Subject: Camera robot for news studios

Hello,

We equip and run studios for broadcasters, and we build most of the equipment we put in them. We now need a camera robot: a six-axis arm on a base that moves itself across the studio floor from mark to mark. One operator can then cover several positions and repeat each shot. We would build ten a year. Our own technicians repair them in the studio with hand tools and a hoist.

The arm carries 14 kg at its tool flange, including camera, lens, monitor and brackets. We need at least 1.7 m from the arm's vertical axis to the wrist, and a level lens anywhere from 1.2 to 2.2 m above the floor. With the arm stretched out level, the camera must still tilt 25° down. It travels at up to 1 m/s and returns to a stored shot within 0.5 mm while the base stands still.

The floor is smooth and level. The base must drive in any direction, because the sets leave no room to turn, at 0.15 m/s or more. Its place is 1.65 m square, with everything that stands out from the base, and the floor takes 1,100 kg.

Presenters sit within reach, with open microphones. The robot must be quiet, have a stop on every side and notice people in its way. It must hold its position when the power fails. If someone is trapped, a helper standing clear must be able to free them with the drives off.

It has to fit the following:
- a tool flange to ISO 9409-1-50-4-M6
- our camera, with 3/8-16 threads in its base and 1/4-20 in its top
- a monitor with VESA 75 holes
- our 19-inch control computer on board, 4 height units and 480 mm deep
- from the floor: three-phase 400 V at 3 kVA, air at 6 bar, network, and hybrid camera fibre

Regards,
Studio Engineering

## Design

**What the stretched arm weighs**

The worst static case is the arm straight out and level with 14 kg on the flange. I set the upper arm at 825 mm and the forearm at 925 mm, with the shoulder axis 150 mm in front of the vertical axis. That puts the wrist 1,900 mm out. With estimated link masses, the moment about the shoulder is (70 × 0.41 + 35 × 0.83 + 28 × 1.3 + 3 × 1.75 + 14 × 2.18 + 8 × 0.9) × 9.81 = about 1,345 N m. The last two terms are the camera head and the noise cover.

A 9 N m motor through 145:1 at 80 % efficiency gives 1,045 N m continuously, so the shoulder needs help. A counterweight 0.3 m behind the axis would need 425 / (9.81 × 0.3) = 144 kg. That brings a 950 kg robot to the edge of the floor limit. I put a compression spring inside the upper arm instead, pulling on an 84 mm crank fixed to the shoulder. Its 14 mm wire, 96 mm mean diameter and 14 active coils give about 31.6 N/mm. With the arm level it is compressed 161 mm: 5.1 kN on an 83 mm lever, or 425 N m. The motor is left with about 920 N m, and 940 at worst, 10° above level. The pull runs from 2.3 kN upright to 6.9 kN with the arm right down, where the wire sees about 750 MPa. The spring is therefore shot peened; how many full swings it stands has still to be calculated.

The other axes, continuous torque against static need:
- Elbow: 540 N m against (28 × 0.48 + 3 × 0.93 + 14 × 1.36) × 9.81 = about 350 N m.
- Forearm roll: 79 N m against at most 14 × 9.81 × 0.43 = 59 N m.
- Wrist bend: 82 N m against about 60 N m.
- Flange: 33 N m against about 17 N m, because the head's centre of mass lies some 0.12 m off the axis.
- Base axis: no weight to lift. Stopping about 220 kg m² from 0.43 rad/s in 0.2 s takes about 470 N m of its 1,045.

Every motor has a spring-applied brake. The shoulder's holds 16 × 145 = 2,320 N m, enough even without the balancer.

**Joints that let cables through**

Axes 1 to 4 are cartridges: a turned gear housing with a hollow cycloidal reducer on one face and the motor, off centre, on the other. A fixed tube through the middle carries the motor cables and a signal trunk. Eight screws carry each link's torque by friction. On axes 1 and 2 that is 8 × 45 kN × 0.15 × 0.065 m = 3,510 N m, against a peak of 2,700.

A cartridge of that kind would make the wrist too thick. There I use strain wave cup sets, 80:1 and 50:1, built straight into the fork and the wrist's nose. The 76 mm wrist then swings through an 82 mm slot in its fork. Both wrist motors sit back in the forearm and drive by belt, which keeps their mass off the end. The price is that axis 6 turns with axis 5, and the controller corrects for it.

The camera hangs below the flange, its lens 436 mm under the wrist centre. The bend axis goes to 120°, because a level forearm and 25° of down-tilt already use 115°.

**Float to move, stand to shoot**

Rails would fix the marks, and the brief wants free travel. Carrying everything on three omni wheels puts 950 / 3 = 317 kg on each, where a 125 mm wheel bears 100 kg. The arm would also work from soft rollers. So four air cushions lift the platform 12 mm, and three omni wheels on sprung slides only steer and push. Two springs press each wheel down with about 490 N afloat. At 30 rpm the wheels run at π × 0.125 × 0.5 = 0.196 m/s.

With the air off, the platform stands on four rubber-soled pads 0.81 m from axis 1. The wheel springs take about 1.9 kN of the weight, so the pads carry 7.4 kN. At a friction of 0.6 they resist 7.4 × 0.6 × 0.81 = 3.6 kN m of twist, more than the base axis' peak. The stretched arm moves the centre of mass about 0.17 m, and the pads stand 0.57 m out, so it does not tip. Stopping from 1 m/s in 0.2 s adds 0.6 kN m, or 0.06 m.

The column is four 76.1 × 10 steel tubes between welded plates, with the 19-inch units between them. With ideally fixed ends the posts sway 1 mm per 12.9 kN, so the posts themselves are stiff; the plates at their ends will add some give.

**Making ten a year**

The arm's six large housings are sand cast in A356 and milled only where something seats. Milling the upper arm from solid would start from a block of over 200 kg. The elbow's thin flat walls need chills in the mould. Gear housings, shafts and most wrist pieces are turned. Pinions and wheels are hobbed and case hardened. The 25 mm deck is plasma cut, its frame is sawn 90 mm profile, and the panels are laser cut. The skirt's corners are printed in nylon powder, which saves a press tool for a double-curved shape. Reducers, frameless motor sets, brakes, encoders, air cushions, wheel gear motors, scanners and control units are bought.

For noise I cover the arm in 5 mm quilted cloth on stiff fleece, in halves that zip together. Hard shells would need more running clearance and would be awkward to take off for repairs.

**Cables, assembly and repair**

A free loop in the shoulder spreads the turn of axis 1 over 0.9 m of cable. Camera cables run outside in two conduits, so a camera cable can be changed without opening the arm. Between the column and the first strap they form one free loop. It stands inside the upper arm's sweep, and the arm pushes it aside. That wear stays open: the loop needs a path clear of the sweep, which the model doesn't have yet.

The order is platform, column and rack, then cartridge and link in turn up to the elbow, with the cables fed through. The balancer follows: two M10 jacking screws hold its spring while the can goes on its pins. Forearm, wrist, head, covers and skirt come last. Each arm motor is screwed on from behind its flange, so it comes off without opening the gearbox. It takes the joint's only brake with it, so for axes 2 to 6 the repair instructions start with propping the arm and the camera head or slinging them from the hoist.

**Against the brief**

- Ten a year: met; no process here needs series tooling beyond casting patterns.
- 14 kg: met on every axis by the torques above. The reducers' tilting-moment ratings still need the supplier's confirmation.
- Reach 1.7 m: met, 1.9 m.
- Level lens 1.2 to 2.2 m: met. With the upper arm level and the forearm 20° below level the lens is at 0.99 m. It reaches 2.59 m at full wrist bend, and 2.29 m with the wrist within 100°.
- 25° down-tilt: met, 30° available. Beyond 100° of bend the head's cable guide can meet the fork at some flange angles, so the controller must be set to keep out of those.
- 1 m/s: met; at the stretched camera's 2.33 m it takes 25°/s, and axes 1 to 3 turn at 150°/s or more.
- 0.5 mm repeat: to be tested.
- Any direction at 0.15 m/s: met, 0.196 m/s.
- 1.65 m square: met, 1.47 × 1.41 m over cable clip and scanners.
- 1,100 kg: not shown yet. The 950 kg are a budget, so the pieces' weights must be added up before release; then to be weighed.
- Quiet: to be tested, rack fans included.
- Stops and people: a stop button and a laser scanner on each side; met in layout, with the safety assessment to be done.
- Power failure: met by the brakes. Axes 2 to 6 hold 2,320, 960, 130, 160 and 100 N m against 1,345, 350, 59, 60 and 17.
- Freeing someone: missed. A hand box on a 5 m lead opens one brake at a time. It lies on the deck, so the helper must fetch it before standing clear. A freed shoulder or elbow sinks slowly, even onto someone beneath it, at an estimated 3°/s; to be tested. The box needs the 24 V supply, so it can't help during a mains failure. Before release it must be wired through the floor cable and hang in sight of the robot but beyond the arm's reach from every mark, with its own battery. The helper must also be able to raise the arm off someone with the drives off. Still to be worked out are where the box hangs in each studio, its cores in the floor cable, the size of its battery, and how a helper who stands clear can lift the arm. The model has none of this yet.
- Repair in the studio: to be tried on the first unit, motor by motor.
- Flange, camera and monitor interfaces: met, with four M6 on 50 mm, 3/8-16 and 1/4-20 screws, and four M4 at 75 mm.
- Control computer: met. It takes 4 of the rack's 21 units, above the arm controller, and its 480 mm fit the column's depth.
- Supply: air, network and fibre have their inlets, so met; the cushions need about 0.35 bar of the 6. The controller is rated for 3 kVA, but the six motors for 7.3 kW together, so the draw must be worked out for the hardest shot, then tested.

Two more weak spots remain. An end-stop buffer that takes an unbraked run is crushed and must be renewed; a sum must show before release that the stop block behind it holds. The edges of the large plates depend on careful hand brushing. A missed edge cuts hands, so every edge is checked, and brushed again where it is sharp, before assembly.

design.py (build123d, millimetres) builds the pieces and their assembly, and ends with product, the parts list, where each made piece names the folder of its shop programs. Its other words: bodies: what moves as one, the first standing still; joins: how the copies of a body hold; joints: a tree, each at 0 in the pose drawn; stops: copies that meet at the end of a range; loops: pins that close a linkage; couples: gears, screws, belts and cables; springs: their two ends; cables: drawn only; order: each copy with the way it comes from, and how far; show: about six seconds of the product at work; yearly: how many are made in a year; spec: the ratings, loads, sizes and flows of such a product; drives: what moves each axis; tools: tool points with their payload; tolerances: datums, sizes and fits that matter, by piece. Part 1 of 7:

FILE: design.py
"""RoboKam studio camera robot: a six-axis arm in a quilted noise cover, on a rack column and an air-cushion platform."""

import math
from collections import defaultdict
from functools import cache
from typing import NamedTuple

from build123d import *


# ---------------------------------------------------------------- axes
# Each link has its own frame: x forward, y to the left, z along the arm when it stands straight up.
FOOT_Z = 1190  # arm's foot above the floor
SHOULDER_X, SHOULDER_Z = 150, 550  # axis 2 from the middle of the foot
UPPER_ARM, FOREARM, FLANGE_Z = 825, 925, 110  # axis 2 to 3, axis 3 to 5, axis 5 to the tool flange
POSE = {1: -5, 2: 51, 3: 40, 4: 0, 5: 89, 6: 30}  # degrees from the upright position
LIMITS = {1: (-160, 160), 2: (-30, 136.5), 3: (-20, 149), 4: (-29, 20), 5: (-105, 120), 6: (-140, 140)}
SPEEDS = {1: 165, 2: 150, 3: 190, 4: 295, 5: 260, 6: 440}
PAYLOAD_KG = 14

BASE = Pos(0, 0, FOOT_Z) * Rot(0, 0, 90)
LINK1 = BASE * Rot(0, 0, POSE[1])
LINK2 = LINK1 * Pos(SHOULDER_X, 0, SHOULDER_Z) * Rot(0, POSE[2], 0)
LINK3 = LINK2 * Pos(0, 0, UPPER_ARM) * Rot(0, POSE[3], 0)
LINK4 = LINK3 * Rot(0, 0, POSE[4])
LINK5 = LINK4 * Pos(0, 0, FOREARM) * Rot(0, POSE[5], 0)
LINK6 = LINK5 * Pos(0, 0, FLANGE_Z) * Rot(0, 0, POSE[6])


# ---------------------------------------------------------------- features that many pieces share
UP = (Align.CENTER, Align.CENTER, Align.MIN)
DOWN = (Align.CENTER, Align.CENTER, Align.MAX)
LEAD_IN = 0.5  # chamfer on bores, spigots and shaft ends
EDGE_BREAK = 0.3  # on the cut edges of sheet and plate that is too large to tumble
PLAY, WIDE_PLAY, TIGHT, SEAT, BOND = 0.04, 0.2, 0.05, 0.01, 0.05  # on the diameter: pilot, large pilot, press fit, bearing seat, bonded seat
UNC14, UNC38 = 6.35, 9.525  # camera threads 1/4-20 and 3/8-16, ISO 1222
PITCH = {UNC14: 1.27, UNC38: 1.588, 3: 0.5, 4: 0.7, 5: 0.8, 6: 1, 8: 1.25, 10: 1.5, 12: 1.75, 16: 2}
CLEARANCE = {UNC38: 10.2, 3: 3.4, 4: 4.5, 5: 5.5, 6: 6.6, 8: 9, 10: 11, 12: 13.5, 16: 17.5}
HEAD = {UNC38: 14.3, 3: 5.5, 4: 7, 5: 8.5, 6: 10, 8: 13, 10: 16, 12: 18, 16: 24}  # ISO 4762
KEY_AF = {UNC38: 7.94, 3: 2.5, 4: 3, 5: 4, 6: 5, 8: 6, 10: 8, 12: 10, 16: 14}
BUTTON = {3: (5.7, 1.65, 2), 4: (7.6, 2.2, 2.5), 5: (9.5, 2.75, 3), 6: (10.5, 3.3, 4)}  # ISO 7380: head, height, key
BEARINGS = {"688": (8, 16, 5), "4010": (40, 65, 10), "6001": (12, 28, 8), "6002": (15, 32, 9), "6003": (17, 35, 10), "6011": (55, 90, 18), "6204": (20, 47, 14), "6205": (25, 52, 15),
            "6805": (25, 37, 7), "6807": (35, 47, 7), "6815": (75, 95, 10), "6900": (10, 22, 6), "6901": (12, 24, 6)}  # the 4010 has crossed rollers
WASHER = {6: (6.4, 12, 1.6), 8: (8.4, 16, 1.6), 10: (10.5, 20, 2), 12: (13, 24, 2.5)}  # ISO 7089
DOWELS = {6: 16, 8: 24, 10: 32, 12: 28}  # ISO 8734: the length that goes with each diameter
DOWEL_SLOT = (2, 0.02)  # play of a dowel in its slot: along and across
WAVE_WASHERS = {"6001": (27.6, 23, 0.3, 1.4, 40), "6003": (34.6, 29, 0.4, 1.7, 60), "6204": (46.6, 39.2, 0.6, 2.2, 90)}  # by bearing: outside, bore, sheet, working height, newtons
KEY_SEAT = {3: (1.8, 1.4), 4: (2.5, 1.8), 5: (3, 2.3), 6: (3.5, 2.8)}  # DIN 6885: depth in the shaft and in the hub


class Holes(NamedTuple):
    """Equal holes that go into a face."""
    face: Plane
    at: list
    d: float
    depth: float
    thread: float = 0  # length of the metric thread of size d
    pitch: float = 0
    fit: bool = False  # reamed or bored, with a lead-in
    flat: bool = False  # a counterbore or spot face


class Recess(NamedTuple):
    """A milled face or pocket: the outline on a plane, and its depth below that plane."""
    face: Plane
    outline: Sketch
    depth: float


class DowelSlot(NamedTuple):
    """A slot that points at the face's origin. A pilot or a first dowel on that line centres the piece, and the dowel in the slot only clocks it."""
    face: Plane
    at: tuple
    d: float
    depth: float

    outline = property(lambda f: slot(f.d + DOWEL_SLOT[0], f.d + DOWEL_SLOT[1], *f.at, math.degrees(math.atan2(f.at[1], f.at[0]))))


def top(z, x=0, y=0):
    return Plane((x, y, z), (1, 0, 0), (0, 0, 1))


def under(z, x=0, y=0):
    return Plane((x, y, z), (1, 0, 0), (0, 0, -1))


def flank(y, side, x=0, z=0):
    """A face that looks along y to that side, with z as its second coordinate."""
    return Plane((x, y, z), (-side, 0, 0), (0, side, 0))


def end_on(x, side, y=0, z=0):
    """A face that looks along x to that side, with z as its second coordinate."""
    return Plane((x, y, z), (0, side, 0), (side, 0, 0))


def on(frame, plane):
    return Plane(frame * plane.location)


def polar(r, angle):
    return r * math.cos(math.radians(angle)), r * math.sin(math.radians(angle))


def circle_of(pcd, count, start=0):
    return [polar(pcd / 2, start + 360 * k / count) for k in range(count)]


def corners(dx, dy, x=0, y=0):
    return [(x + i * dx / 2, y + j * dy / 2) for i, j in ((1, 1), (-1, 1), (-1, -1), (1, -1))]


def tapped(face, at, m, length, through=False, pitch=None):
    pitch = pitch or PITCH[m]
    return Holes(face, at, m, length if through else math.ceil(length + 2.5 * pitch), length, pitch)


def clear(face, at, m, depth):
    return Holes(face, at, CLEARANCE[m], depth)


def sunk(face, at, m, depth):
    return Holes(face, at, math.ceil(HEAD[m] + 0.9), depth, flat=True)


def seat(face, d, depth, at=((0, 0),)):
    return Holes(face, list(at), d, depth, fit=True)


def dowelled(face, at, d):
    """Each hole takes half of a dowel."""
    return seat(face, d, DOWELS[d] / 2 + 1, at)


def slot_for(hole):
    """The slot in the mating piece for the dowel that stands in this hole."""
    return DowelSlot(Plane(hole.face.origin, hole.face.x_dir, -hole.face.z_dir), *flipped(hole.at), hole.d, hole.depth)


def flipped(points):
    """The same places on a face that looks the other way."""
    return [(x, -y) for x, y in points]


def radial(r, angle, z):
    """A face that looks outward from the z axis."""
    return on(Rot(0, 0, angle), end_on(r, 1, z=z))


def tap_drill(holes):
    return round(holes.d - holes.pitch + 0.001, 1)


def cut(*features):
    """Takes holes, slots and recesses out of the part that is being built."""
    for f in features:
        if isinstance(f, DowelSlot):
            extrude(f.face * Face(f.outline.wire().offset_2d(LEAD_IN)), amount=2 * LEAD_IN, dir=-f.face.z_dir, taper=45, mode=Mode.SUBTRACT)
        if not isinstance(f, Holes):
            extrude(f.face * f.outline, amount=f.depth, dir=-f.face.z_dir, mode=Mode.SUBTRACT)
            continue
        with Locations(*[f.face.location * Pos(*p) for p in f.at]):
            Cylinder(f.d / 2, f.thread or f.depth, align=DOWN, mode=Mode.SUBTRACT)
            if f.thread and f.depth > f.thread:
                Cylinder(tap_drill(f) / 2, f.depth, align=DOWN, mode=Mode.SUBTRACT)
            if f.fit:
                Cone(f.d / 2 - LEAD_IN, f.d / 2 + LEAD_IN, 2 * LEAD_IN, align=DOWN, mode=Mode.SUBTRACT)


def threads(*features):
    """The tapped holes among the features, for the list of pieces."""
    return [{"male": False, "d": f.d, "pitch": f.pitch, "from": list(f.face.from_local_coords((*p, 0))), "to": list(f.face.from_local_coords((*p, -f.thread)))}
            for f in features if isinstance(f, Holes) and f.thread for p in f.at]


def stepped(outside, inside=()):
    """The half section (r, z) of a round piece from its steps (diameter, from z, to z), both listed with rising z."""
    bore = [(d / 2, z) for d, *ends in inside for z in ends] or [(0, outside[0][1]), (0, outside[-1][2])]
    return [(d / 2, z) for d, *ends in outside for z in ends] + bore[::-1]


def broken(section, size=LEAD_IN):
    """The half section with a chamfer on each square outer corner."""
    points, out = [Vector(*p) for p in section], []
    for a, b, c in zip(points[-1:] + points, points, points[1:] + points[:1]):
        u, v = b - a, c - b
        if b.X > 0 and u.normalized().cross(v.normalized()).Z > 0.99 and min(u.length, v.length) > 1.9 * size:
            out += [b - u.normalized() * size, b + v.normalized() * size]
        else:
            out.append(b)
    return [(round(p.X, 4), round(p.Y, 4)) for p in out]


def turn(section, mode=Mode.ADD, at=Plane.XY, edge=LEAD_IN):
    """Revolves a half section about z, in the part that is being built."""
    with BuildSketch() as half:
        Polygon(*(broken(section, edge) if edge else section), align=None)
    revolve(at * (Plane.XZ * half.sketch), Axis(at.origin, at.z_dir), mode=mode)


def ring(outer, inner=0):
    with BuildSketch() as outline:
        Circle(outer / 2)
        if inner:
            Circle(inner / 2, mode=Mode.SUBTRACT)
    return outline.sketch


def rounded_box(wide, high, r, x=0, y=0):
    with BuildSketch() as outline:
        with Locations((x, y)):
            RectangleRounded(wide, high, r)
    return outline.sketch


def slot(length, wide, x=0, y=0, angle=0):
    with BuildSketch() as outline:
        with Locations((x, y)):
            SlotOverall(length, wide, rotation=angle)
    return outline.sketch


def lever(r0, r1, length):
    """Two circles on the y axis, the first at the origin, and their tangents."""
    lean = math.degrees(math.asin((r0 - r1) / length))
    (x0, y0), (x1, y1) = polar(r0, lean), polar(r1, lean)
    with BuildSketch() as outline:
        with BuildLine():
            Line((x0, y0), (x1, length + y1))
            ThreePointArc((x1, length + y1), (0, length + r1), (-x1, length + y1))
            Line((-x1, length + y1), (-x0, y0))
            ThreePointArc((-x0, y0), (0, -r0), (x0, y0))
        make_face()
    return outline.sketch


def block(x, y, z, r=0, mode=Mode.ADD, along=Axis.Z):
    """Adds a block from limit to limit, with the edges along one axis rounded."""
    solid = between(sorted(x), sorted(y), sorted(z))
    add(solid.fillet(r, solid.edges().filter_by(along)) if r else solid, mode=mode)


def between(x=(-600, 600), y=(-600, 600), z=(-600, 1200)):
    return Solid.make_box(x[1] - x[0], y[1] - y[0], z[1] - z[0], Plane((x[0], y[0], z[0])))


class Sheet(NamedTuple):
    """Bent sheet: the middle line (x, z) of its section, thickness, inside radius, and its length along y."""
    path: list
    t: float
    r: float
    length: float


def fold(sheet):
    """Adds the bent sheet, centred on y = 0, to the part that is being built."""
    with BuildSketch() as section:
        with BuildLine():
            FilletPolyline(*sheet.path, radius=sheet.r + sheet.t / 2)
        trace(line_width=sheet.t)
    extrude(Plane.XZ * section.sketch, amount=sheet.length / 2, both=True)


def break_edges(sheet, t):
    """Chamfers both sides of each cut face of the sheet that is being built."""
    across = lambda edge: math.isclose(edge.length, t, abs_tol=1e-4)
    chamfer([edge for face in sheet.faces() if face.edges().filter_by(across) for edge in face.edges() if not across(edge)], EDGE_BREAK)


def gear_outline(module, teeth, backlash=0.1):
    """Involute teeth of 20 degrees, with a tooth on +x."""
    pitch, involute = module * teeth / 2, lambda a: math.tan(a) - a
    base, tip, root = pitch * math.cos(math.radians(20)), pitch + module, pitch - 1.25 * module
    half = lambda r: math.degrees((math.pi * module - 2 * backlash) / (4 * pitch) + involute(math.radians(20)) - involute(math.acos(min(base / r, 1))))
    low, edges = max(base, root), []
    for k in range(teeth):
        a = 360 * k / teeth
        rise, fall = ([polar(r, a + side * half(r)) for r in (low, (low + tip) / 2, tip)] for side in (-1, 1))
        foot = [polar(root, a - half(low)), polar(root, a + half(low)), polar(root, a + 360 / teeth - half(low))]
        edges += [Edge.make_three_point_arc(*rise), Edge.make_line(rise[2], fall[2]), Edge.make_three_point_arc(*fall[::-1]), Edge.make_line(foot[1], foot[2])]
        if low > root:
            edges += [Edge.make_line(foot[0], rise[0]), Edge.make_line(fall[0], foot[1])]
    return Face(Wire(edges))


def hub_keyway(bore, key, z0, z1):
    """Cuts a keyway on +x in a bore along z."""
    block((0, bore / 2 + KEY_SEAT[key][1]), (-key / 2, key / 2), (z0, z1), mode=Mode.SUBTRACT)


def key_seats(*keys):
    """Cuts them in the shaft that is being built."""
    cut(*[r._replace(face=r.face.offset(1), depth=r.depth + 1) for r in (key_seat(*key) for key in keys)])


def key_seat(d, key, length, z):
    """The seat on +x of a shaft along z for a round-ended key."""
    return Recess(Plane((d / 2, 0, z), (0, 0, 1), (1, 0, 0)), slot(length, key), KEY_SEAT[key][0])


# ---------------------------------------------------------------- standard parts
@cache
def make_screw(m, length):
    with BuildPart() as screw:
        turn([(0, -length), (m / 2 - 0.4, -length), (m / 2, 0.4 - length), (m / 2, 0), (HEAD[m] / 2, 0), (HEAD[m] / 2, 0.9 * m), (0.45 * HEAD[m], m), (0, m)], edge=0)
        with BuildSketch(top(m)):
            RegularPolygon(KEY_AF[m] / 2, 6, major_radius=False)
        extrude(amount=-0.55 * m, mode=Mode.SUBTRACT)
    return screw.part


@cache
def make_button_screw(m, length):
    head, high, key = BUTTON[m]
    with BuildPart() as screw:
        turn([(0, -length), (m / 2 - 0.4, -length), (m / 2, 0.4 - length), (m / 2, 0), (head / 2, 0), (head / 2, 0.15 * high), (0.42 * head, 0.55 * high), (0.26 * head, high), (0, high)], edge=0)
        with BuildSketch(top(high)):
            RegularPolygon(key / 2, 6, major_radius=False)
        extrude(amount=-0.6 * high, mode=Mode.SUBTRACT)
    return screw.part


@cache
def make_set_screw(m, length):
    with BuildPart() as screw:
        turn(stepped([(m, -length, 0)]), edge=0.4)
        with BuildSketch():
            RegularPolygon(m / 4, 6, major_radius=False)
        extrude(amount=-m / 2, mode=Mode.SUBTRACT)
    return screw.part


@cache
def make_washer(bore, outside, thick):
    with BuildPart() as washer:
        extrude(ring(outside, bore), amount=thick)
    return washer.part


@cache
def make_dowel(d, length):
    with BuildPart() as dowel:
        turn(stepped([(d, 0, length)]), edge=d / 10)
    return dowel.part


@cache
def make_key(size, length):
    with BuildPart() as key:
        extrude(slot(length, size), amount=size)
    return key.part


@cache
def make_bearing_ring(name, outer):
    # The row of balls is a rib on the outer ring that runs in the inner ring's groove
    bore, outside, wide = BEARINGS[name]
    race, balls, gap = bore + 0.32 * (outside - bore), bore + 0.18 * (outside - bore), 0.05 * outer
    low, high = wide / 4 + gap, 3 * wide / 4 - gap
    track = [(race + 2 * gap, 0, low), (balls + 2 * gap, low, high), (race + 2 * gap, high, wide)]
    with BuildPart() as bearing:
        turn(stepped([(outside, 0, wide)], track) if outer else stepped(track, [(bore, 0, wide)]), edge=0.3)
    return bearing.part


@cache
def make_wave_washer(bearing):
    outside, bore, thick, high, _ = WAVE_WASHERS[bearing]
    edge = lambda d: Edge.make_spline([(*polar(d / 2, a), (high - thick) * (1 + math.cos(math.radians(3 * a))) / 2) for a in range(0, 360, 10)], periodic=True)
    with BuildPart() as washer:
        extrude(Face.make_surface_from_curves(edge(bore), edge(outside)), amount=thick, dir=(0, 0, 1))
    return washer.part


@cache
def make_lip_seal(shaft, outside, wide):
    """Its open side, which faces the grease, is z = 0."""
    section = [(0, 0.45), (0.25, 0.15), (0.4, 0.65), (0.8, 0.65), (0.8, 0), (1, 0), (1, 1), (0.15, 1), (0, 0.6)]
    with BuildPart() as seal:
        turn([(shaft / 2 + u * (outside - shaft) / 2, v * wide) for u, v in section], edge=0)
    return seal.part


class Circlip(NamedTuple):
    """DIN 471."""
    shaft: float
    t: float
    groove: float
    groove_wide: float
    back: float
    eye: float


@cache
def make_circlip(c):
    with BuildPart() as clip:
        with BuildSketch():
            add(ring(c.groove + 2 * c.back, c.groove))
            with Locations(*[(c.groove / 2 + 1.2 * c.eye, side * 2 * c.eye) for side in (-1, 1)]):
                Circle(1.25 * c.eye)
                Circle(c.eye / 2, mode=Mode.SUBTRACT)
            Rectangle(c.shaft, 1.8 * c.eye, align=(Align.MIN, Align.CENTER), mode=Mode.SUBTRACT)
        extrude(amount=c.t)
    return clip.part


GROMMET_WALL, GROMMET_LIP = 2, 3


@cache
def make_grommet(length, wide, thick):
    """A slit rubber liner for a round or long hole in a plate, whose face is z = 0."""
    hole = lambda by: slot(length + 2 * by, wide + 2 * by) if length > wide else ring(wide + 2 * by)
    with BuildPart() as grommet:
        extrude(hole(0.1), amount=-thick)
        extrude(hole(GROMMET_LIP), amount=GROMMET_WALL)
        extrude(top(GROMMET_WALL) * hole(-GROMMET_WALL), amount=-thick - GROMMET_WALL, mode=Mode.SUBTRACT)
    return grommet.part


STANDOFF_H, STANDOFF_STUD = 8, 4
STANDOFF_HOLE = tapped(top(STANDOFF_H), [(0, 0)], 3, 6, through=True)


@cache
def make_standoff():
    with BuildPart() as standoff:
        with BuildSketch():
            RegularPolygon(2.75, 6, major_radius=False)
        extrude(amount=STANDOFF_H)
        Cylinder(1.5, STANDOFF_STUD, align=DOWN)
        cut(STANDOFF_HOLE)
    return standoff.part


# ---------------------------------------------------------------- circuit boards
BOARD_T = 1.6
LINK_BOARD, STOP_BOARD = (80, 50), (180, 90)
BOARD_MARGIN = 5  # edge to screw
# Pin 1 of each socket
BRAKE_SOCKETS, ENCODER_SOCKETS, RELEASE_SOCKET = ((-26, -18), (-14, -18)), ((4, -18), (19, -18)), (-6, 3)
STOP_SOCKETS = {"supply": (-83, 22), "brakes": (-83, -12), "safety": (82, 28), "arm": (82, -14), "desk": (28, 37), "wheels": (-8, -38), "air": (16, -38), "pressure": (33, -38)}
BUTTON_SOCKETS, FAN_SOCKETS = [(22 * k - 62, 37) for k in range(4)], [(12 * k - 70, -38) for k in range(4)]


def board_holes(size, x=0, y=0):
    return corners(size[0] - 2 * BOARD_MARGIN, size[1] - 2 * BOARD_MARGIN, x, y)


@cache
def make_board(size):
    with BuildPart() as board:
        extrude(rounded_box(*size, 3), amount=BOARD_T)
        cut(Holes(top(BOARD_T), board_holes(size), 3.2, BOARD_T))
    return board.part


# Panel switches of 16 mm: the collar's underside is z = 0
SWITCH_THREAD, SWITCH_HOLE, SWITCH_COLLAR, SWITCH_BACK, SWITCH_STROKE = (16, 1), 16.2, (20, 6), 32, 2
SWITCH_NUT_HOLE = tapped(top(0), [(0, 0)], SWITCH_THREAD[0], 4, True, SWITCH_THREAD[1])


@cache
def make_switch_body():
    with BuildPart() as body:
        turn(stepped([(14, -SWITCH_BACK, -14), (SWITCH_THREAD[0], -14, 0), (SWITCH_COLLAR[0], 0, SWITCH_COLLAR[1])]))
        cut(Holes(top(SWITCH_COLLAR[1]), [(0, 0)], 12.2, SWITCH_COLLAR[1] + SWITCH_STROKE))
    return body.part


@cache
def make_switch_head(selector):
    with BuildPart() as head:
        turn(stepped([(12, 0.1 - SWITCH_STROKE if selector else 0, SWITCH_COLLAR[1] + 3)]))
        if selector:
            block((-2, 2), (-8, 11), (SWITCH_COLLAR[1] + 1, SWITCH_COLLAR[1] + 14), r=1.5)
    return head.part


@cache
def make_switch_nut():
    with BuildPart() as nut:
        extrude(ring(SWITCH_COLLAR[0], SWITCH_THREAD[0]), amount=-SWITCH_NUT_HOLE.depth)
    return nut.part


# ---------------------------------------------------------------- servo motors, in three sizes
# The mounting face is z = 0, and the shaft points to +z.
MOTOR_WALL, MOTOR_SPIGOT, MOTOR_LIP, SHIELD_SPIGOT, SHIELD_WEB, SEAL_WIDE, AIR_GAP = 9, 4, 4, 3, 3, 7, 0.6
ENCODER_D, ENCODER_H, ENCODER_BORE, ENCODER_SCREWS, ENCODER_PLATE_T = 37, 13, 8, 46, 3
ENCODER_HUB, ENCODER_FLAT = (15, 1, 8), 0.5  # hub: diameter, from, to. It stands on a shoulder of the shaft, and its set screw bears on a flat
SOCKET_SQUARE, SOCKET_T, SOCKET_PCD, SOCKET_H, SOCKET_ROOM = 25, 4, 28, 24, (19, 8)  # flanged M17 power socket, hollow behind its contacts
SOCKET_THREAD, SOCKET_NECK, SOCKET_MOUTH = (17, 1), (22, 10), (13, 4)
SWIVEL_Z, SWIVEL_REACH = 21, 28  # the two larger motors have an angled socket, which leads the plug back along the brake
POWER_PLUG, PLUG_OVERLAP = (21, 50), 8
SOCKET_FLAT, LEAD_HOLE, LEAD_HOLE_Z = 2, 8, 8  # the hole opens beside the end winding, so far from the housing's end
SPLINES, SPLINE_DEEP, SPLINE_PLAY = 12, 1.5, 0.03


class Brake(NamedTuple):
    d: float
    length: float
    pcd: float
    screw: int
    sleeve: float
    disc: float
    plate: float
    bore: float
    key: int
    hub: float
    hub_length: float
    torque: float


class Motor(NamedTuple):
    name: str
    stator: float
    stack: float
    gap_d: float
    rotor_bore: float
    winding: float  # height of the end windings
    front: str  # bearings
    rear: str
    seal: float  # lip seal's outer diameter
    spigot: float
    ears: tuple  # flange: its screws across and along y
    screw: int
    end_d: float  # shaft end: diameter, shoulder, length, key
    end_z: float
    end_length: float
    key: int
    brake: Brake
    torque: float
    peak: float
    kw: float

    d = property(lambda m: m.stator + 2 * MOTOR_WALL)
    wall_z = property(lambda m: -MOTOR_LIP - BEARINGS[m.front][2])
    stack_z = property(lambda m: m.wall_z - m.winding - 2)
    rear_z = property(lambda m: m.stack_z - m.stack - m.winding - 5)
    washer_z = property(lambda m: m.rear_z + SHIELD_SPIGOT - BEARINGS[m.rear][2] - WAVE_WASHERS[m.rear][3])
    brake_z = property(lambda m: m.washer_z - SHIELD_WEB)
    encoder_z = property(lambda m: m.brake_z - m.brake.length - ENCODER_PLATE_T)
    socket_y = property(lambda m: m.d / 2 - SOCKET_FLAT)
    socket_z = property(lambda m: m.rear_z + 13)
    flange_t = property(lambda m: m.screw + 1)
    angled = property(lambda m: m.name != "Small")
    mouth = property(lambda m: under(m.socket_z - SWIVEL_REACH, 0, m.socket_y + SWIVEL_Z) if m.angled else flank(m.socket_y + SOCKET_H, 1, z=m.socket_z))


LARGE_MOTOR = Motor("Large", 100, 80, 66, 40, 10, "6205", "6204", 40, 60, (56, 124), 6, 14, 29, 18, 5, Brake(103, 45.2, 90, 5, 9, 7, 6, 19, 6, 30, 20, 16), 9, 26, 2)
MEDIUM_MOTOR = Motor("Medium", 80, 70, 52, 32, 9, "6204", "6003", 35, 50, (44, 104), 6, 12, 21, 16, 4, Brake(87, 41.5, 72, 4, 8, 6, 5, 14, 5, 24, 18, 8), 5.8, 17, 1.5)
SMALL_MOTOR = Motor("Small", 60, 36, 38, 22, 6, "6002", "6001", 26, 38, (40, 82), 4, 10, 15, 14, 3, Brake(76, 32, 66, 4, 7, 5.5, 4, 10, 3, 18, 14, 2), 1.5, 4.4, 0.6)


def motor_housing_section(m):
    return stepped([(m.d, m.rear_z, -m.flange_t), (math.ceil(math.hypot(*m.ears)) + 2 * m.flange_t + 2, -m.flange_t, 0), (m.spigot - PLAY, 0, MOTOR_SPIGOT)],
                   [(m.stator + BOND, m.rear_z, m.stack_z), (m.stator - 4, m.stack_z, m.wall_z), (BEARINGS[m.front][1] - SEAT, m.wall_z, -MOTOR_LIP), (m.seal, -MOTOR_LIP, MOTOR_SPIGOT)])


def motor_flange_outline(m):
    with BuildSketch() as outline:
        Circle(m.d / 2 + 0.5)
        RectangleRounded(*[span + 2 * m.flange_t for span in m.ears], m.flange_t)
        fillet(outline.vertices().filter_by(lambda v: 1 < abs(v.Y) < m.d / 2), 8.5)
    return outline.sketch


def motor_housing_holes(m):
    flat = flank(m.socket_y, 1, z=m.socket_z)
    return {"face": clear(top(0), corners(*m.ears), m.screw, m.flange_t), "shield": tapped(under(m.rear_z), circle_of(m.d - 10, 4, 45), 4, 10),
            "flat": Recess(flat.offset(SOCKET_FLAT), rounded_box(60, SOCKET_SQUARE + 2, 1), SOCKET_FLAT),
            "leads": Holes(flank(m.socket_y, 1, z=m.rear_z + LEAD_HOLE_Z), [(0, 0)], LEAD_HOLE, MOTOR_WALL),
            "socket": tapped(flat, circle_of(SOCKET_PCD, 4, 45), 3, MOTOR_WALL + 0.5, through=True)}


@cache
def make_motor_housing(m):
    """Its screws go in from behind the flange, so that the motor comes off a closed gearbox."""
    with BuildPart() as housing:
        turn(motor_housing_section(m))
        extrude(motor_flange_outline(m), amount=-m.rear_z + 1, both=True, mode=Mode.INTERSECT)
        cut(*motor_housing_holes(m).values())
    return housing.part


def motor_shield_section(m):
    inner = m.rear_z + SHIELD_SPIGOT
    return stepped([(m.d, m.brake_z, m.rear_z), (m.stator, m.rear_z, inner)], [(m.brake.hub + 3, m.brake_z, m.washer_z), (BEARINGS[m.rear][1], m.washer_z, inner)])


def motor_shield_holes(m):
    back, screws, thick = under(m.brake_z), motor_housing_holes(m)["shield"].at, m.rear_z - m.brake_z
    return {"screws": clear(back, screws, 4, thick), "heads": sunk(back, screws, 4, 4.5),
            "brake": tapped(back, circle_of(m.brake.pcd, 3, 90), m.brake.screw, thick + SHIELD_SPIGOT * (m.brake.pcd < m.stator), through=True)}


@cache
def make_motor_shield(m):
    """The rear bearing slides in it against a wave washer; its steel back is the brake's friction face."""
    with BuildPart() as shield:
        turn(motor_shield_section(m))
        cut(*motor_shield_holes(m).values())
    return shield.part


def motor_shaft_section(m):
    front, (rear, _, rear_wide), inner = BEARINGS[m.front][0], BEARINGS[m.rear], m.rear_z + SHIELD_SPIGOT
    hub_end, rotor = m.encoder_z - ENCODER_HUB[1], (m.stack_z - m.stack - 2, m.stack_z + 2)
    return stepped([(ENCODER_BORE - PLAY / 2, m.encoder_z - ENCODER_H + 3, hub_end), (m.brake.bore - BOND, hub_end, inner - rear_wide - 1), (rear + SEAT, inner - rear_wide - 1, inner),
                    (rear + 4, inner, rotor[0]), (m.rotor_bore - BOND, *rotor), (m.rotor_bore + 4, rotor[1], m.wall_z - 2), (front + 4, m.wall_z - 2, m.wall_z),
                    (front + SEAT, m.wall_z, m.end_z), (m.end_d - BOND, m.end_z, m.end_z + m.end_length)])


def motor_keys(m):
    """Shaft diameter, key, length and middle: for the pinion or pulley, and for the brake's hub."""
    return [(m.end_d, m.key, m.end_length - 4, m.end_z + m.end_length / 2), (m.brake.bore, m.brake.key, m.brake.hub_length - 4, m.brake_z - m.brake.hub_length / 2)]


def encoder_flat(m):
    return Recess(end_on(ENCODER_BORE / 2, 1, z=m.encoder_z - ENCODER_HUB[1] - 1), rounded_box(2 * ENCODER_H, ENCODER_H, 1, y=-ENCODER_H / 2), ENCODER_FLAT)


@cache
def make_motor_shaft(m):
    with BuildPart() as shaft:
        turn(motor_shaft_section(m))
        key_seats(*motor_keys(m))
        cut(encoder_flat(m))
    return shaft.part


@cache
def make_stator(m):
    with BuildPart() as stator:
        turn(stepped([(m.stator, m.stack_z - m.stack, m.stack_z)], [(m.gap_d, m.stack_z - m.stack, m.stack_z)]))
        with Locations((0, 0, m.stack_z)):
            with PolarLocations(m.gap_d / 2, 12):
                Box(6, 2, m.stack, align=DOWN, mode=Mode.SUBTRACT)  # slot mouths
    return stator.part


@cache
def make_end_winding(m):
    with BuildPart() as winding:
        turn(stepped([(m.stator - 7, 0, m.winding)], [(m.gap_d + 7, 0, m.winding)]), edge=1.5)
    return winding.part


@cache
def make_rotor(m):
    ends = m.stack_z - m.stack - 2, m.stack_z + 2
    with BuildPart() as rotor:
        turn(stepped([(m.gap_d - 2 * AIR_GAP, *ends)], [(m.rotor_bore, *ends)]))
        with Locations((0, 0, ends[1])):
            with PolarLocations(m.gap_d / 2, 10):
                Box(7, 1, m.stack + 4, align=DOWN, mode=Mode.SUBTRACT)  # between the magnets
    return rotor.part


@cache
def make_brake_body(m):
    b = m.brake
    with BuildPart() as body:
        turn(stepped([(b.d, b.disc + b.plate + 0.2, b.length)], [(b.hub + 1, b.disc + b.plate + 0.2, b.length)]))
        with Locations(*circle_of(b.pcd, 3, 90)):
            Cylinder(b.sleeve / 2, b.length / 2, align=UP)
        cut(Holes(top(b.length), circle_of(b.pcd, 3, 90), b.screw + 0.3, b.length))
    return body.part


@cache
def make_brake_plate(m):
    b = m.brake
    with BuildPart() as plate:
        extrude(top(b.disc) * ring(b.d - 1, b.hub + 1), amount=b.plate)
        cut(Holes(top(b.disc + b.plate), circle_of(b.pcd, 3, 90), b.sleeve + 0.4, b.plate))
    return plate.part


def spline_outline(d, play=0):
    with BuildSketch() as outline:
        with PolarLocations(d / 2, SPLINES):
            Rectangle(4 * SPLINE_DEEP, d / 10 + 2 * play)
        Circle(d / 2 - SPLINE_DEEP + play)
        Circle(d / 2 + play, mode=Mode.INTERSECT)
    return outline.sketch


@cache
def make_brake_hub(m):
    b = m.brake
    with BuildPart() as hub:
        extrude(spline_outline(b.hub) - ring(b.bore), amount=b.hub_length, dir=(0, 0, 1))
        hub_keyway(b.bore, b.key, 0, b.hub_length)
    return hub.part


@cache
def make_brake_disc(m):
    """It floats on the hub's splines. With the coil dead, the springs clamp it between the plate and the motor's shield."""
    b = m.brake
    with BuildPart() as disc:
        extrude(ring(b.pcd - b.sleeve - 2) - spline_outline(b.hub, SPLINE_PLAY), amount=b.disc, dir=(0, 0, 1))
    return disc.part


ENCODER_HOLES = tapped(top(ENCODER_PLATE_T), [(0, -ENCODER_SCREWS / 2), (0, ENCODER_SCREWS / 2)], 3, ENCODER_PLATE_T, through=True)


@cache
def make_encoder_plate(m):
    with BuildPart() as plate:
        extrude(ring(m.brake.pcd + 12, m.brake.bore + 3), amount=ENCODER_PLATE_T)
        cut(clear(top(ENCODER_PLATE_T), circle_of(m.brake.pcd, 3, 90), m.brake.screw, ENCODER_PLATE_T), ENCODER_HOLES)
    return plate.part


@cache
def make_encoder_housing():
    with BuildPart() as housing:
        extrude(slot(ENCODER_SCREWS + 8, 10, angle=90), amount=3)
        Cylinder(ENCODER_D / 2, ENCODER_H, align=UP)
        cut(Holes(under(0), [(0, 0)], ENCODER_D - 6, ENCODER_H - 2), clear(top(3), ENCODER_HOLES.at, 3, 3))
    return housing.part


ENCODER_SET_SCREW = tapped(end_on(ENCODER_HUB[0] / 2, 1, z=sum(ENCODER_HUB[1:]) / 2), [(0, 0)], 3, (ENCODER_HUB[0] - ENCODER_BORE) / 2 + ENCODER_FLAT, through=True)


@cache
def make_encoder_disc():
    _, low, high = ENCODER_HUB
    with BuildPart() as disc:
        turn(stepped([ENCODER_HUB, (ENCODER_D - 7, high, high + 2)], [(ENCODER_BORE, low, high + 2)]), edge=0.2)
        cut(ENCODER_SET_SCREW)
    return disc.part


def socket_mouth(z):
    """Cuts the keyed mouth in the end of a socket's barrel."""
    d, deep = SOCKET_MOUTH
    cut(Holes(top(z), [(0, 0)], d, deep))
    block((-1, 1), (d / 2 - 1, d / 2 + 0.5), (z - deep, z))


@cache
def make_motor_socket(straight):
    """The straight socket, or the flange of the angled one."""
    neck, high = SOCKET_NECK
    with BuildPart() as socket:
        extrude(rounded_box(SOCKET_SQUARE, SOCKET_SQUARE, 2), amount=SOCKET_T)
        turn(stepped([(neck, 0, high), *[(SOCKET_THREAD[0], high, SOCKET_H)] * straight]))
        cut(Holes(under(0), [(0, 0)], *SOCKET_ROOM), clear(top(SOCKET_T), circle_of(SOCKET_PCD, 4, 45), 3, SOCKET_T))
        if straight:
            socket_mouth(SOCKET_H)
    return socket.part


@cache
def make_socket_head():
    """It swivels on its flange, and so uncovers each screw. Its mouth is z = 0."""
    neck, high = SOCKET_NECK
    with BuildPart() as head:
        turn(stepped([(neck, high - SWIVEL_Z, SWIVEL_Z - high)]), at=flank(0, 1, z=-SWIVEL_REACH), edge=1)
        turn(stepped([(SOCKET_THREAD[0], -SWIVEL_REACH, 0)]))
        socket_mouth(0)
    return head.part


PLUG_NUT_HOLE = tapped(under(-PLUG_OVERLAP), [(0, 0)], SOCKET_THREAD[0], PLUG_OVERLAP, True, SOCKET_THREAD[1])


@cache
def make_power_plug():
    # The socket's mouth is z = 0. The coupling nut turns, and is drawn in one with the plug
    (d, length), (mouth, deep) = POWER_PLUG, SOCKET_MOUTH
    with BuildPart() as plug:
        turn(stepped([(d, -PLUG_OVERLAP, 10), (d - 2, 10, 32), (d - 5, 32, length - PLUG_OVERLAP)]))
        cut(PLUG_NUT_HOLE)
        extrude(ring(mouth - 0.2) - rounded_box(2.4, 3, 0.2, y=mouth / 2), amount=deep - 0.5, dir=(0, 0, -1))
    return plug.part


# ---------------------------------------------------------------- gear cartridges of axes 1 to 4
# The casting's machined face is z = 0, and the output points to +z. The motor lies on +x.
# The gears run in grease, between an O-ring and two lip seals; the faces of motor and tube are laid in flange sealant.
# New grease goes in at one port in the housing's rim and drives the old out of the other, whose plug is a relief valve.
GEAR_FLANGE, GEAR_SPIGOT, REDUCER_PILOT, OUTPUT_SPIGOT, SKIRT_Z, WHEEL_TOP = 16, 8, 5, 4, 18, 8
GEAR_SCREWS, OUTPUT_SCREWS, WHEEL_SCREWS = 8, 8, 4
MOUNT_DOWEL, CASE_DOWEL, OUTPUT_DOWEL = 135, 67.5, 22.5  # degrees; each joint goes together in one position only
# The output's screws (10.9, drawn to 45, 31 and 19 kN on dry faces) hold 3500, 1900 and 950 N m by friction, against peaks of 2700, 1350 and 230.
GREASE_PORTS, GREASE_Z, GREASE_PLUG = (101.25, 281.25), 7, (8, 1)  # degrees, height, thread
# Mastering: with an axis at zero, a gauge with two pins enters a hole in the gear housing's rim and one in the link's skirt.
ZERO_PIN, ZERO_DEEP, ZERO_ANGLE, ZERO_Z = 4, 6, 180, (8, 26)
TUBE_FLANGE, TUBE_FLANGE_T, TUBE_PCD = 86, 12, 70
TUBE_SCREWS, TUBE_DOWELS = circle_of(TUBE_PCD, 6, 30), circle_of(TUBE_PCD, 2)  # the dowels take the balancer's torque
POWER_D, INSERT_H = 8, 16  # torsion-rated motor cable; the insert that grips the cables in the tubes of axes 2 to 4
BUSH_WALL, BUSH_H, BUSH_LIP = 1.5, 12, 4  # the bush that keeps them off the steel at each other mouth
EFFICIENCY, REDUCER_PEAK = 0.8, 2.5
STOP_ANGLE, STOP_HALF, STOP_FOOT, STOP_MARGIN, BUFFER_H = 180, 6.5, 14, 2, 10  # degrees: place, half the upright, to each screw, beyond the range


class Stop(NamedTuple):
    """A stop block: one with two buffers stands on the gear housing, and the others hang from the link. A dowel takes the thrust."""
    r: float
    wide: float
    foot: float
    high: float
    screw: int
    buffer: float
    stud: int
    dowel: int


class Gear(NamedTuple):
    name: str
    motor: Motor
    d: float  # housing: outside, seat in the casting, bolt circle and screws
    seat: float
    pcd: float
    screw: int
    floor: float  # its floor's thickness, and the room under the wheel
    gap: float
    module: float
    pinion: int
    wheel: int
    wide: float
    ratio: int  # cycloidal reducer: ratio, outside, pilot, height, bolt circle and screws
    case: float
    pilot: float
    high: float
    case_pcd: float
    case_screw: int
    output: float  # its output: diameter, spigot, bolt circle and screws
    spigot: float
    output_pcd: float
    output_screw: int
    hollow: float  # its input: bore, hub, bolt circle and screws
    hub: float
    hub_pcd: float
    hub_screw: int
    tube: float  # cable tube: outside, seat, bore
    tube_seat: float
    tube_bore: float
    seal: float  # width of the lip seal between wheel and tube
    cables: tuple  # ways in the tube: circle and count
    link_floor: float  # wall of the next link on the output
    stop: Stop
    rated: float
    kg: float

    centres = property(lambda g: g.module * (g.pinion + g.wheel) / 2)
    floor_z = property(lambda g: WHEEL_TOP - g.wide - g.gap)
    motor_z = property(lambda g: g.floor_z - g.floor)
    output_z = property(lambda g: GEAR_FLANGE + g.high + 6)
    tube_end = property(lambda g: g.output_z + g.link_floor + 2)
    wheel_bore = property(lambda g: g.hollow + 5)
    total = property(lambda g: g.ratio * g.wheel / g.pinion)


LARGE = Gear("Large", LARGE_MOTOR, 326, 282, 304, 8, 16, 14, 1.5, 20, 88, 16, 33, 245, 200, 60, 224, 10, 180, 90, 130, 12, 60, 96, 82, 6, 55, 48, 36, 8, (20, 6), 22, Stop(135, 22, 13, 44, 8, 20, 6, 12), 1080, 20)
MEDIUM = Gear("Medium", MEDIUM_MOTOR, 266, 232, 249, 8, 18, 4, 1.5, 19, 69, 14, 33, 205, 168, 52, 187, 8, 148, 70, 104, 10, 45, 78, 64, 5, 42, 40, 32, 7, (20, 6), 16, Stop(111, 14, 10, 38, 6, 15, 4, 8), 540, 11.5)
SMALL = Gear("Small", SMALL_MOTOR, 220, 188, 204, 6, 13, 3, 1, 22, 86, 12, 17, 162, 134, 39, 149, 6, 116, 60, 84, 8, 37, 64, 54, 4, 35, 32, 26, 4, (12, 3), 14, None, 170, 5)
CARTRIDGES = {1: LARGE, 2: LARGE, 3: MEDIUM, 4: SMALL}


def gear_housing_section(g):
    return stepped([(g.seat - 2, g.motor_z, -GEAR_SPIGOT), (g.seat - WIDE_PLAY, -GEAR_SPIGOT, 0), (g.d, 0, GEAR_FLANGE)], [(g.tube_seat, g.motor_z, g.floor_z), (g.pilot, g.floor_z, GEAR_FLANGE)])


def reducer_case_dowel(g):
    return dowelled(under(GEAR_FLANGE), [polar(g.case_pcd / 2, -CASE_DOWEL)], g.screw)


def gear_housing_holes(g):
    face, back, mount, m = top(GEAR_FLANGE), under(g.motor_z), circle_of(g.pcd, GEAR_SCREWS, 180 / GEAR_SCREWS), g.motor
    holes = {"mount": clear(face, mount, g.screw, GEAR_FLANGE), "mount heads": sunk(face, mount, g.screw, g.screw + 0.5),
             "mount dowel": dowelled(under(0), [polar(g.pcd / 2, -MOUNT_DOWEL)], g.screw),
             "reducer": tapped(face, circle_of(g.case_pcd, GEAR_SCREWS), g.case_screw, 2 * g.case_screw), "dowel slot": slot_for(reducer_case_dowel(g)),
             "motor": tapped(back, corners(*m.ears, x=g.centres), m.screw, m.screw + 5),
             "pinion": Holes(back, [(g.centres, 0)], g.module * (g.pinion + 2) + 2, g.floor), "motor seat": seat(back, m.spigot, MOTOR_SPIGOT + 1, [(g.centres, 0)]),
             "zero": seat(radial(g.d / 2, ZERO_ANGLE, ZERO_Z[0]), ZERO_PIN, ZERO_DEEP)}
    for name, angle in zip(("filler", "vent"), GREASE_PORTS):
        holes[name] = Holes(radial(g.d / 2, angle, GREASE_Z), [(0, 0)], GREASE_PLUG[0], (g.d - g.pilot) / 2 + 1, 10, GREASE_PLUG[1])
    if g.stop:
        holes |= {"stop": stop_screws(g.stop, face, [STOP_ANGLE]), "stop dowels": stop_dowels(g.stop, face, [STOP_ANGLE])}
    if g is LARGE:
        holes |= {"tube": clear(back, TUBE_SCREWS, 8, g.floor), "tube heads": sunk(back, TUBE_SCREWS, 8, 8.5), "tube dowels": seat(back, 8, g.floor, TUBE_DOWELS)}
    return holes


@cache
def make_gear_housing(g):
    with BuildPart() as housing:
        turn(gear_housing_section(g))
        cut(*gear_housing_holes(g).values())
    return housing.part


def pinion_section(g):
    m = g.motor
    return stepped([(g.module * (g.pinion + 2), 0, m.end_length)], [(m.end_d, 0, m.end_length)])


@cache
def make_pinion(g):
    with BuildPart() as pinion:
        turn(pinion_section(g))
        extrude(gear_outline(g.module, g.pinion), amount=g.motor.end_length, dir=(0, 0, 1), mode=Mode.INTERSECT)
        hub_keyway(g.motor.end_d, g.motor.key, 0, g.motor.end_length)
    return pinion.part


def gear_wheel_section(g):
    return stepped([(g.module * (g.wheel + 2), 0, g.wide)], [(g.wheel_bore, 0, g.wide)])


def gear_wheel_holes(g):
    at = circle_of(g.hub_pcd, WHEEL_SCREWS, 45)
    return [clear(under(0), at, g.hub_screw, g.wide), sunk(under(0), at, g.hub_screw, g.hub_screw + 0.5)]


@cache
def make_gear_wheel(g):
    # Teeth of wheel and pinion stay as hobbed and hardened, without grinding
    with BuildPart() as wheel:
        extrude(gear_outline(g.module, g.wheel), amount=g.wide, dir=(0, 0, 1))
        cut(seat(top(g.wide), g.wheel_bore, g.wide), *gear_wheel_holes(g))
    return wheel.part


def reducer_bearing_z(g):
    return GEAR_FLANGE, GEAR_FLANGE + g.high * 3 / 4


@cache
def make_reducer_case(g):
    low, shoulder, high, (lower, upper) = GEAR_FLANGE - REDUCER_PILOT, GEAR_FLANGE + g.high / 2, GEAR_FLANGE + g.high, reducer_bearing_z(g)
    with BuildPart() as case:
        turn(stepped([(g.pilot - PLAY, low, GEAR_FLANGE), (g.case, GEAR_FLANGE, shoulder), (g.pilot + 2, shoulder, high)], [(g.output + 0.2, low, high)]))
        extrude(top(low + 1.2) * ring(g.pilot + 2, g.pilot - 3.2), amount=2.7, mode=Mode.SUBTRACT)  # O-ring groove
        for z in (lower, upper):
            extrude(top(z) * ring(g.output + 8), amount=g.high / 5, mode=Mode.SUBTRACT)
        cut(clear(top(shoulder), circle_of(g.case_pcd, GEAR_SCREWS), g.case_screw, g.high / 2), reducer_case_dowel(g))
    return case.part


@cache
def make_reducer_bearing(g):
    with BuildPart() as bearing:
        extrude(ring(g.output + 8, g.output - 8), amount=g.high / 5)
    return bearing.part


def reducer_output_holes(g):
    return tapped(top(g.output_z), circle_of(g.output_pcd, OUTPUT_SCREWS), g.output_screw, 2 * g.output_screw)


def reducer_output_dowel(g):
    return dowelled(top(g.output_z), [polar(g.output_pcd / 2, OUTPUT_DOWEL)], g.output_screw - 2)


@cache
def make_reducer_output(g):
    low, inner = GEAR_FLANGE - REDUCER_PILOT, g.output_z - 10
    with BuildPart() as output:
        turn(stepped([(g.output, low, g.output_z), (g.spigot - PLAY, g.output_z, g.output_z + OUTPUT_SPIGOT)], [(g.hub + 0.1, low, inner - 8.2), (g.hub + 6.1, inner - 8.2, inner), (g.hollow, inner, g.output_z + OUTPUT_SPIGOT)]))
        for z in reducer_bearing_z(g):
            extrude(top(z - 0.05) * ring(g.output + 2, g.output - 8.1), amount=g.high / 5 + 0.1, mode=Mode.SUBTRACT)
        cut(reducer_output_holes(g), reducer_output_dowel(g))
    return output.part


def reducer_input_holes(g):
    return tapped(under(WHEEL_TOP), circle_of(g.hub_pcd, WHEEL_SCREWS, 45), g.hub_screw, 2 * g.hub_screw)


@cache
def make_reducer_input(g):
    high = g.output_z - 10.1
    with BuildPart() as shaft:
        turn(stepped([(g.wheel_bore - PLAY, WHEEL_TOP - 4, WHEEL_TOP), (g.hub, WHEEL_TOP, high - 8), (g.hub + 6, high - 8, high)], [(g.hollow, WHEEL_TOP - 4, high)]))
        cut(reducer_input_holes(g))
    return shaft.part


@cache
def make_o_ring(g):
    with BuildPart() as o_ring:
        Torus(g.pilot / 2 - 0.6, 1)
    return o_ring.part


def cable_tube_section(g, end=None):
    end = end or g.tube_end
    if g is LARGE:
        flange = g.floor_z + TUBE_FLANGE_T
        return stepped([(g.tube_seat - WIDE_PLAY / 2, g.motor_z + 0.5, g.floor_z), (TUBE_FLANGE, g.floor_z, flange), (g.tube + SEAT, flange, end)], [(g.tube_bore, g.motor_z + 0.5, end)])
    return stepped([(g.tube_seat + TIGHT, g.motor_z + 0.5, g.floor_z), (g.tube, g.floor_z, end)], [(g.tube_bore, g.motor_z + 0.5, end)])


TUBE_HOLES = [tapped(under(LARGE.floor_z), TUBE_SCREWS, 8, TUBE_FLANGE_T, through=True), seat(under(LARGE.floor_z), 8, TUBE_FLANGE_T, TUBE_DOWELS)]


@cache
def make_cable_tube(g):
    with BuildPart() as tube:
        turn(cable_tube_section(g))
        if g is LARGE:
            cut(*TUBE_HOLES)
    return tube.part

@cache
def make_cable_insert(g):
    with BuildPart() as insert:
        turn(stepped([(g.tube_bore + 0.2, 0, INSERT_H)]))
        cut(Holes(top(INSERT_H), circle_of(*g.cables), POWER_D, INSERT_H))
    return insert.part


@cache
def make_mouth_bush(g):
    """The tube's end is z = 0."""
    with BuildPart() as bush:
        turn(stepped([(g.tube_bore + TIGHT, -BUSH_H, 0), (g.tube_bore + 6, 0, BUSH_LIP)], [(g.tube_bore - 2 * BUSH_WALL, -BUSH_H, BUSH_LIP)]), edge=0)
        fillet(bush.edges().group_by(Axis.Z)[-1].sort_by(SortBy.LENGTH)[0], BUSH_LIP)
    return bush.part


def stop_dowels(s, face, angles):
    return dowelled(face, [polar(s.r, angle) for angle in angles], s.dowel)


def stop_screws(s, face, angles):
    return tapped(face, [polar(s.r, angle + side * STOP_FOOT) for angle in angles for side in (-1, 1)], s.screw, 1.5 * s.screw + 2.5)


def stop_outlines(s):
    """Of the foot, and of the wedge in which the upright stands."""
    with BuildSketch() as foot:
        SlotArc(Edge.make_three_point_arc(*[polar(s.r, angle) for angle in (-STOP_FOOT, 0, STOP_FOOT)]), s.wide)
    with BuildSketch() as wedge:
        Polygon((0, 0), polar(2 * s.r, -STOP_HALF), polar(2 * s.r, STOP_HALF), align=None)
    return foot.sketch, wedge.sketch


def stop_holes(s):
    flanks = [on(Rot(0, 0, side * STOP_HALF), flank(0, side, s.r, s.high - s.buffer / 2 - 1)) for side in (-1, 1)]
    return [clear(top(s.foot), stop_screws(s, top(0), [0]).at, s.screw, s.foot), stop_dowels(s, under(0), [0]), *[tapped(face, [(0, 0)], s.stud, s.stud + 3.5) for face in flanks]]


@cache
def make_stop_block(s):
    foot, wedge = stop_outlines(s)
    with BuildPart() as stop:
        extrude(foot, amount=s.foot, dir=(0, 0, 1))
        extrude(foot & wedge, amount=s.high, dir=(0, 0, 1))
        cut(*stop_holes(s))
    return stop.part


@cache
def make_buffer(s):
    with BuildPart() as buffer:
        turn(stepped([(s.stud, -s.stud - 2, 0), (s.buffer, 0, BUFFER_H)]))
    return buffer.part


# ---------------------------------------------------------------- balancer of axis 2
# In the frame of that axis' cartridge. The crank is fixed to the shoulder through the cable tube.
# A compression spring lies shut in a can, and pulls on the crank through a piston, a rod and two rod ends.
# It gives 2.3 kN with the arm upright, 5.1 kN and 425 N m with the arm level, and 6.9 kN (745 MPa in the wire, 57 short of solid) with the arm right down.
# Two M10 screws in the jacking holes of the cap push the piston out, so that the can goes on and off its pins without load.
CRANK_Z, CRANK_T, CRANK_THROW, CRANK_HEX, CRANK_HUB = LARGE.output_z + LARGE.link_floor + 12, 26, 84, 46, 42
# The crank slides on the tube's hexagon by hand, up to a shoulder, and a screw across its slit closes the play. Its head looks along the level arm.
CRANK_TAIL, CRANK_SLIT, PINCH_Y, PINCH_SCREW, PINCH_THREAD, HEX_LEAD = 50, 2, -36, 12, 28, 3
CRANK_CLIP, TUBE_END = Circlip(45, 1.75, 42.5, 1.85, 4.7, 2.5), CRANK_Z + CRANK_T + 6
# A 6011 in the upper arm steadies the tube. A shim ring (DIN 988) on the reducer's spigot stops its outer ring, and a spacer behind the crank its inner ring.
TUBE_BEARING_Z, TUBE_SHIM, CRANK_SPACER_D, CRANK_SPACER_PLAY = LARGE.tube_end - BEARINGS["6011"][2] - 1, (70, 90, 1), 64, 0.5
CRANK_SPACER_Z = (TUBE_BEARING_Z + BEARINGS["6011"][2], CRANK_Z - CRANK_SPACER_PLAY)
SPRING_D, SPRING_WIRE, SPRING_COILS, SPRING_FREE, SPRING_ANCHOR = 110, 14, 14, 500, 720  # anchor: along the upper arm
SPRING_PIN, PIN_COLLAR, PIN_SCREW, PIN_WASHER, CRANK_SHANK, ANCHOR_SHANK = 32, (48, 7.5), 10, (10.5, 30, 2.5), 14, 25
EYE_BORE, EYE_BALL, EYE_WIDE, EYE_HEAD, EYE_THREAD, EYE_SHANK, EYE_NUT = 20, 35, 25, (50, 18), (20, 1.5), (31, 78), (30, 10)  # rod end ISO 12240-4, nut ISO 4035
SPRING_Z = CRANK_Z + CRANK_T + PIN_COLLAR[1] + EYE_WIDE / 2
# Along the can, z counts from the anchor pin.
CAN_TUBE, CAN_ENDS, CAN_CAP_T, GLAND_T, GLAND_BUSH = (120, 4), (48, 548), 30, 24, (34, 20)
CAN_BORE, CAN_SCREWS, JACKING_PCD = CAN_TUBE[0] - 2 * CAN_TUBE[1], (45, 135, 225, 315), 76
CAN_PLAY = 1.2  # of cap, gland and piston, on the diameter: the tube's bore is left as drawn
CAN_SCREW_Z = (CAN_ENDS[0] + CAN_CAP_T / 2, CAN_ENDS[1] - GLAND_T / 2)
ROD_D, ROD_L, ROD_SHORT, PISTON_T, PISTON_SPIGOT, PISTON_SEAT, PISTON_GRIP = 30, 480, 50, 14, 16, 6, 11  # the rod ends so far short of the crank pin
BALANCER_SPAN = math.dist(polar(CRANK_THROW, POSE[2]), (SPRING_ANCHOR, 0))
ROD_Z = BALANCER_SPAN - ROD_SHORT - ROD_L
PISTON_Z = ROD_Z + PISTON_SEAT - PISTON_SPIGOT
SPRING_FITTED = round(CAN_ENDS[1] - GLAND_T - PISTON_Z, 2)


def balancer_tube_section():
    *outside, _, bore = cable_tube_section(LARGE, CRANK_Z + CRANK_T - HEX_LEAD)
    return [*outside, (CRANK_CLIP.shaft / 2, CRANK_Z + CRANK_T), (CRANK_CLIP.shaft / 2, TUBE_END), (bore[0], TUBE_END), bore]


@cache
def make_balancer_tube():
    with BuildPart() as tube:
        turn(balancer_tube_section())
        with BuildSketch(top(CRANK_Z)):
            Circle(LARGE.tube)
            RegularPolygon((CRANK_HEX - 2 * PLAY) / 2, 6, major_radius=False, mode=Mode.SUBTRACT)
        extrude(amount=CRANK_T, mode=Mode.SUBTRACT)
        extrude(top(CRANK_Z + CRANK_T) * ring(LARGE.tube, CRANK_CLIP.groove), amount=CRANK_CLIP.groove_wide, mode=Mode.SUBTRACT)
        cut(*TUBE_HOLES)
    return tube.part


CRANK_SPACER = stepped([(CRANK_SPACER_D, *CRANK_SPACER_Z)], [(LARGE.tube + WIDE_PLAY, *CRANK_SPACER_Z)])


@cache
def make_crank_spacer():
    return turned_piece(CRANK_SPACER)


CRANK_HOLES = {"pin": seat(top(CRANK_T), SPRING_PIN, CRANK_SHANK + 1, [(0, CRANK_THROW)])._replace(flat=True),
               "pin screw": tapped(top(CRANK_T - CRANK_SHANK - 1), [(0, CRANK_THROW)], PIN_SCREW, CRANK_T - CRANK_SHANK - 1, through=True),
               "pinch way": clear(end_on(-CRANK_HUB, -1, PINCH_Y, CRANK_T / 2), [(0, 0)], PINCH_SCREW, CRANK_HUB)._replace(flat=True),
               "pinch": tapped(end_on(CRANK_SLIT / 2, -1, PINCH_Y, CRANK_T / 2), [(0, 0)], PINCH_SCREW, PINCH_THREAD)}


def crank_outline():
    with BuildSketch() as outline:
        add(lever(CRANK_HUB, SPRING_PIN, CRANK_THROW))
        Rectangle(2 * CRANK_HUB, CRANK_TAIL, align=(Align.CENTER, Align.MAX))
        fillet(outline.vertices().group_by(Axis.Y)[0], 4)
    return outline.sketch


@cache
def make_balancer_crank():
    with BuildPart() as crank:
        extrude(crank_outline(), amount=CRANK_T)
        with BuildSketch():
            RegularPolygon(CRANK_HEX / 2, 6, major_radius=False)
            Rectangle(CRANK_SLIT, CRANK_TAIL, align=(Align.CENTER, Align.MAX))
        extrude(amount=CRANK_T, mode=Mode.SUBTRACT)
        Cone(CRANK_HEX / 2 + LEAD_IN, CRANK_HEX / 2 - LEAD_IN, 2 * LEAD_IN, align=UP, mode=Mode.SUBTRACT)
        cut(*CRANK_HOLES.values())
    return crank.part


def spring_pin_section(shank):
    end = PIN_COLLAR[1] + EYE_WIDE - 0.5
    return stepped([(SPRING_PIN + TIGHT, -shank, 0), (PIN_COLLAR[0], 0, PIN_COLLAR[1]), (EYE_BORE - PLAY / 2, PIN_COLLAR[1], end)], [(CLEARANCE[PIN_SCREW], -shank, end)])


@cache
def make_spring_pin(shank):
    """A screw through it clamps the rod end's ball on the collar, and the collar on its seat."""
    with BuildPart() as pin:
        turn(spring_pin_section(shank))
    return pin.part


@cache
def make_rod_end():
    """The shank points to +z, and the bore runs along x."""
    with BuildPart() as eye:
        extrude(Plane.YZ * ring(EYE_HEAD[0]), amount=EYE_HEAD[1] / 2, both=True)
        turn(stepped([(EYE_HEAD[1] - 1, EYE_BALL / 2 + 1, EYE_SHANK[0] - 3), (EYE_THREAD[0], EYE_SHANK[0] - 3, EYE_SHANK[1])]))
        Sphere((EYE_BALL + PLAY) / 2, rotation=(0, 90, 0), mode=Mode.SUBTRACT)
    return eye.part


@cache
def make_rod_end_ball():
    with BuildPart() as ball:
        Sphere(EYE_BALL / 2, rotation=(0, 90, 0))
        extrude(Plane.YZ * ring(2 * EYE_BALL, EYE_BORE), amount=EYE_WIDE / 2, both=True, mode=Mode.INTERSECT)
    return ball.part


def eye_thread(face, length, through=False):
    return tapped(face, [(0, 0)], EYE_THREAD[0], length, through, EYE_THREAD[1])


EYE_NUT_HOLE = eye_thread(top(EYE_NUT[1]), EYE_NUT[1], True)


@cache
def make_lock_nut():
    with BuildPart() as nut:
        with BuildSketch():
            RegularPolygon(EYE_NUT[0] / 2, 6, major_radius=False, rotation=30)
        extrude(amount=EYE_NUT[1])
        cut(EYE_NUT_HOLE)
    return nut.part


def can_screws(z):
    return [tapped(radial(CAN_BORE / 2, angle, z), [(0, 0)], 8, 18) for angle in CAN_SCREWS]


SPRING_CAN_HOLES = [clear(hole.face.offset(CAN_TUBE[1]), hole.at, 8, CAN_TUBE[1] + 1) for z in CAN_SCREW_Z for hole in can_screws(z)]
CAN_CAP = stepped([(CAN_BORE - CAN_PLAY, CAN_ENDS[0], CAN_ENDS[0] + CAN_CAP_T)])
CAN_CAP_HOLES = [eye_thread(under(CAN_ENDS[0]), CAN_CAP_T, True), tapped(under(CAN_ENDS[0]), circle_of(JACKING_PCD, 2, 90), 10, CAN_CAP_T, through=True), *can_screws(CAN_SCREW_Z[0])]
CAN_GLAND = stepped([(CAN_BORE - CAN_PLAY, CAN_ENDS[1] - GLAND_T, CAN_ENDS[1])],
                    [(ROD_D + 1, CAN_ENDS[1] - GLAND_T, CAN_ENDS[1] - GLAND_BUSH[1]), (GLAND_BUSH[0], CAN_ENDS[1] - GLAND_BUSH[1], CAN_ENDS[1])])
PISTON = stepped([(CAN_BORE - CAN_PLAY, -PISTON_T, 0), (SPRING_D - 2 * SPRING_WIRE - 2, 0, PISTON_SPIGOT)],
                 [(20, -PISTON_T, PISTON_SPIGOT - PISTON_SEAT - PISTON_GRIP), (CLEARANCE[12], PISTON_SPIGOT - PISTON_SEAT - PISTON_GRIP, PISTON_SPIGOT - PISTON_SEAT),
                  (ROD_D + BOND, PISTON_SPIGOT - PISTON_SEAT, PISTON_SPIGOT)])  # the spring's seat is z = 0
PULL_ROD, PULL_ROD_HOLES = stepped([(ROD_D, 0, ROD_L)]), [tapped(under(0), [(0, 0)], 12, 28), eye_thread(top(ROD_L), 32)]


def turned_piece(section, *holes):
    with BuildPart() as piece:
        turn(section)
        cut(*holes)
    return piece.part


@cache
def make_spring_can():
    with BuildPart() as can:
        extrude(top(CAN_ENDS[0]) * ring(CAN_TUBE[0], CAN_BORE), amount=CAN_ENDS[1] - CAN_ENDS[0])
        cut(*SPRING_CAN_HOLES)
    return can.part


@cache
def make_can_cap():
    return turned_piece(CAN_CAP, *CAN_CAP_HOLES)


@cache
def make_can_gland():
    return turned_piece(CAN_GLAND, *can_screws(CAN_SCREW_Z[1]))


@cache
def make_gland_bush():
    return turned_piece(stepped([(GLAND_BUSH[0] + TIGHT, -GLAND_BUSH[1], 0)], [(ROD_D + 2 * PLAY, -GLAND_BUSH[1], 0)]))


@cache
def make_spring_piston():
    return turned_piece(PISTON)
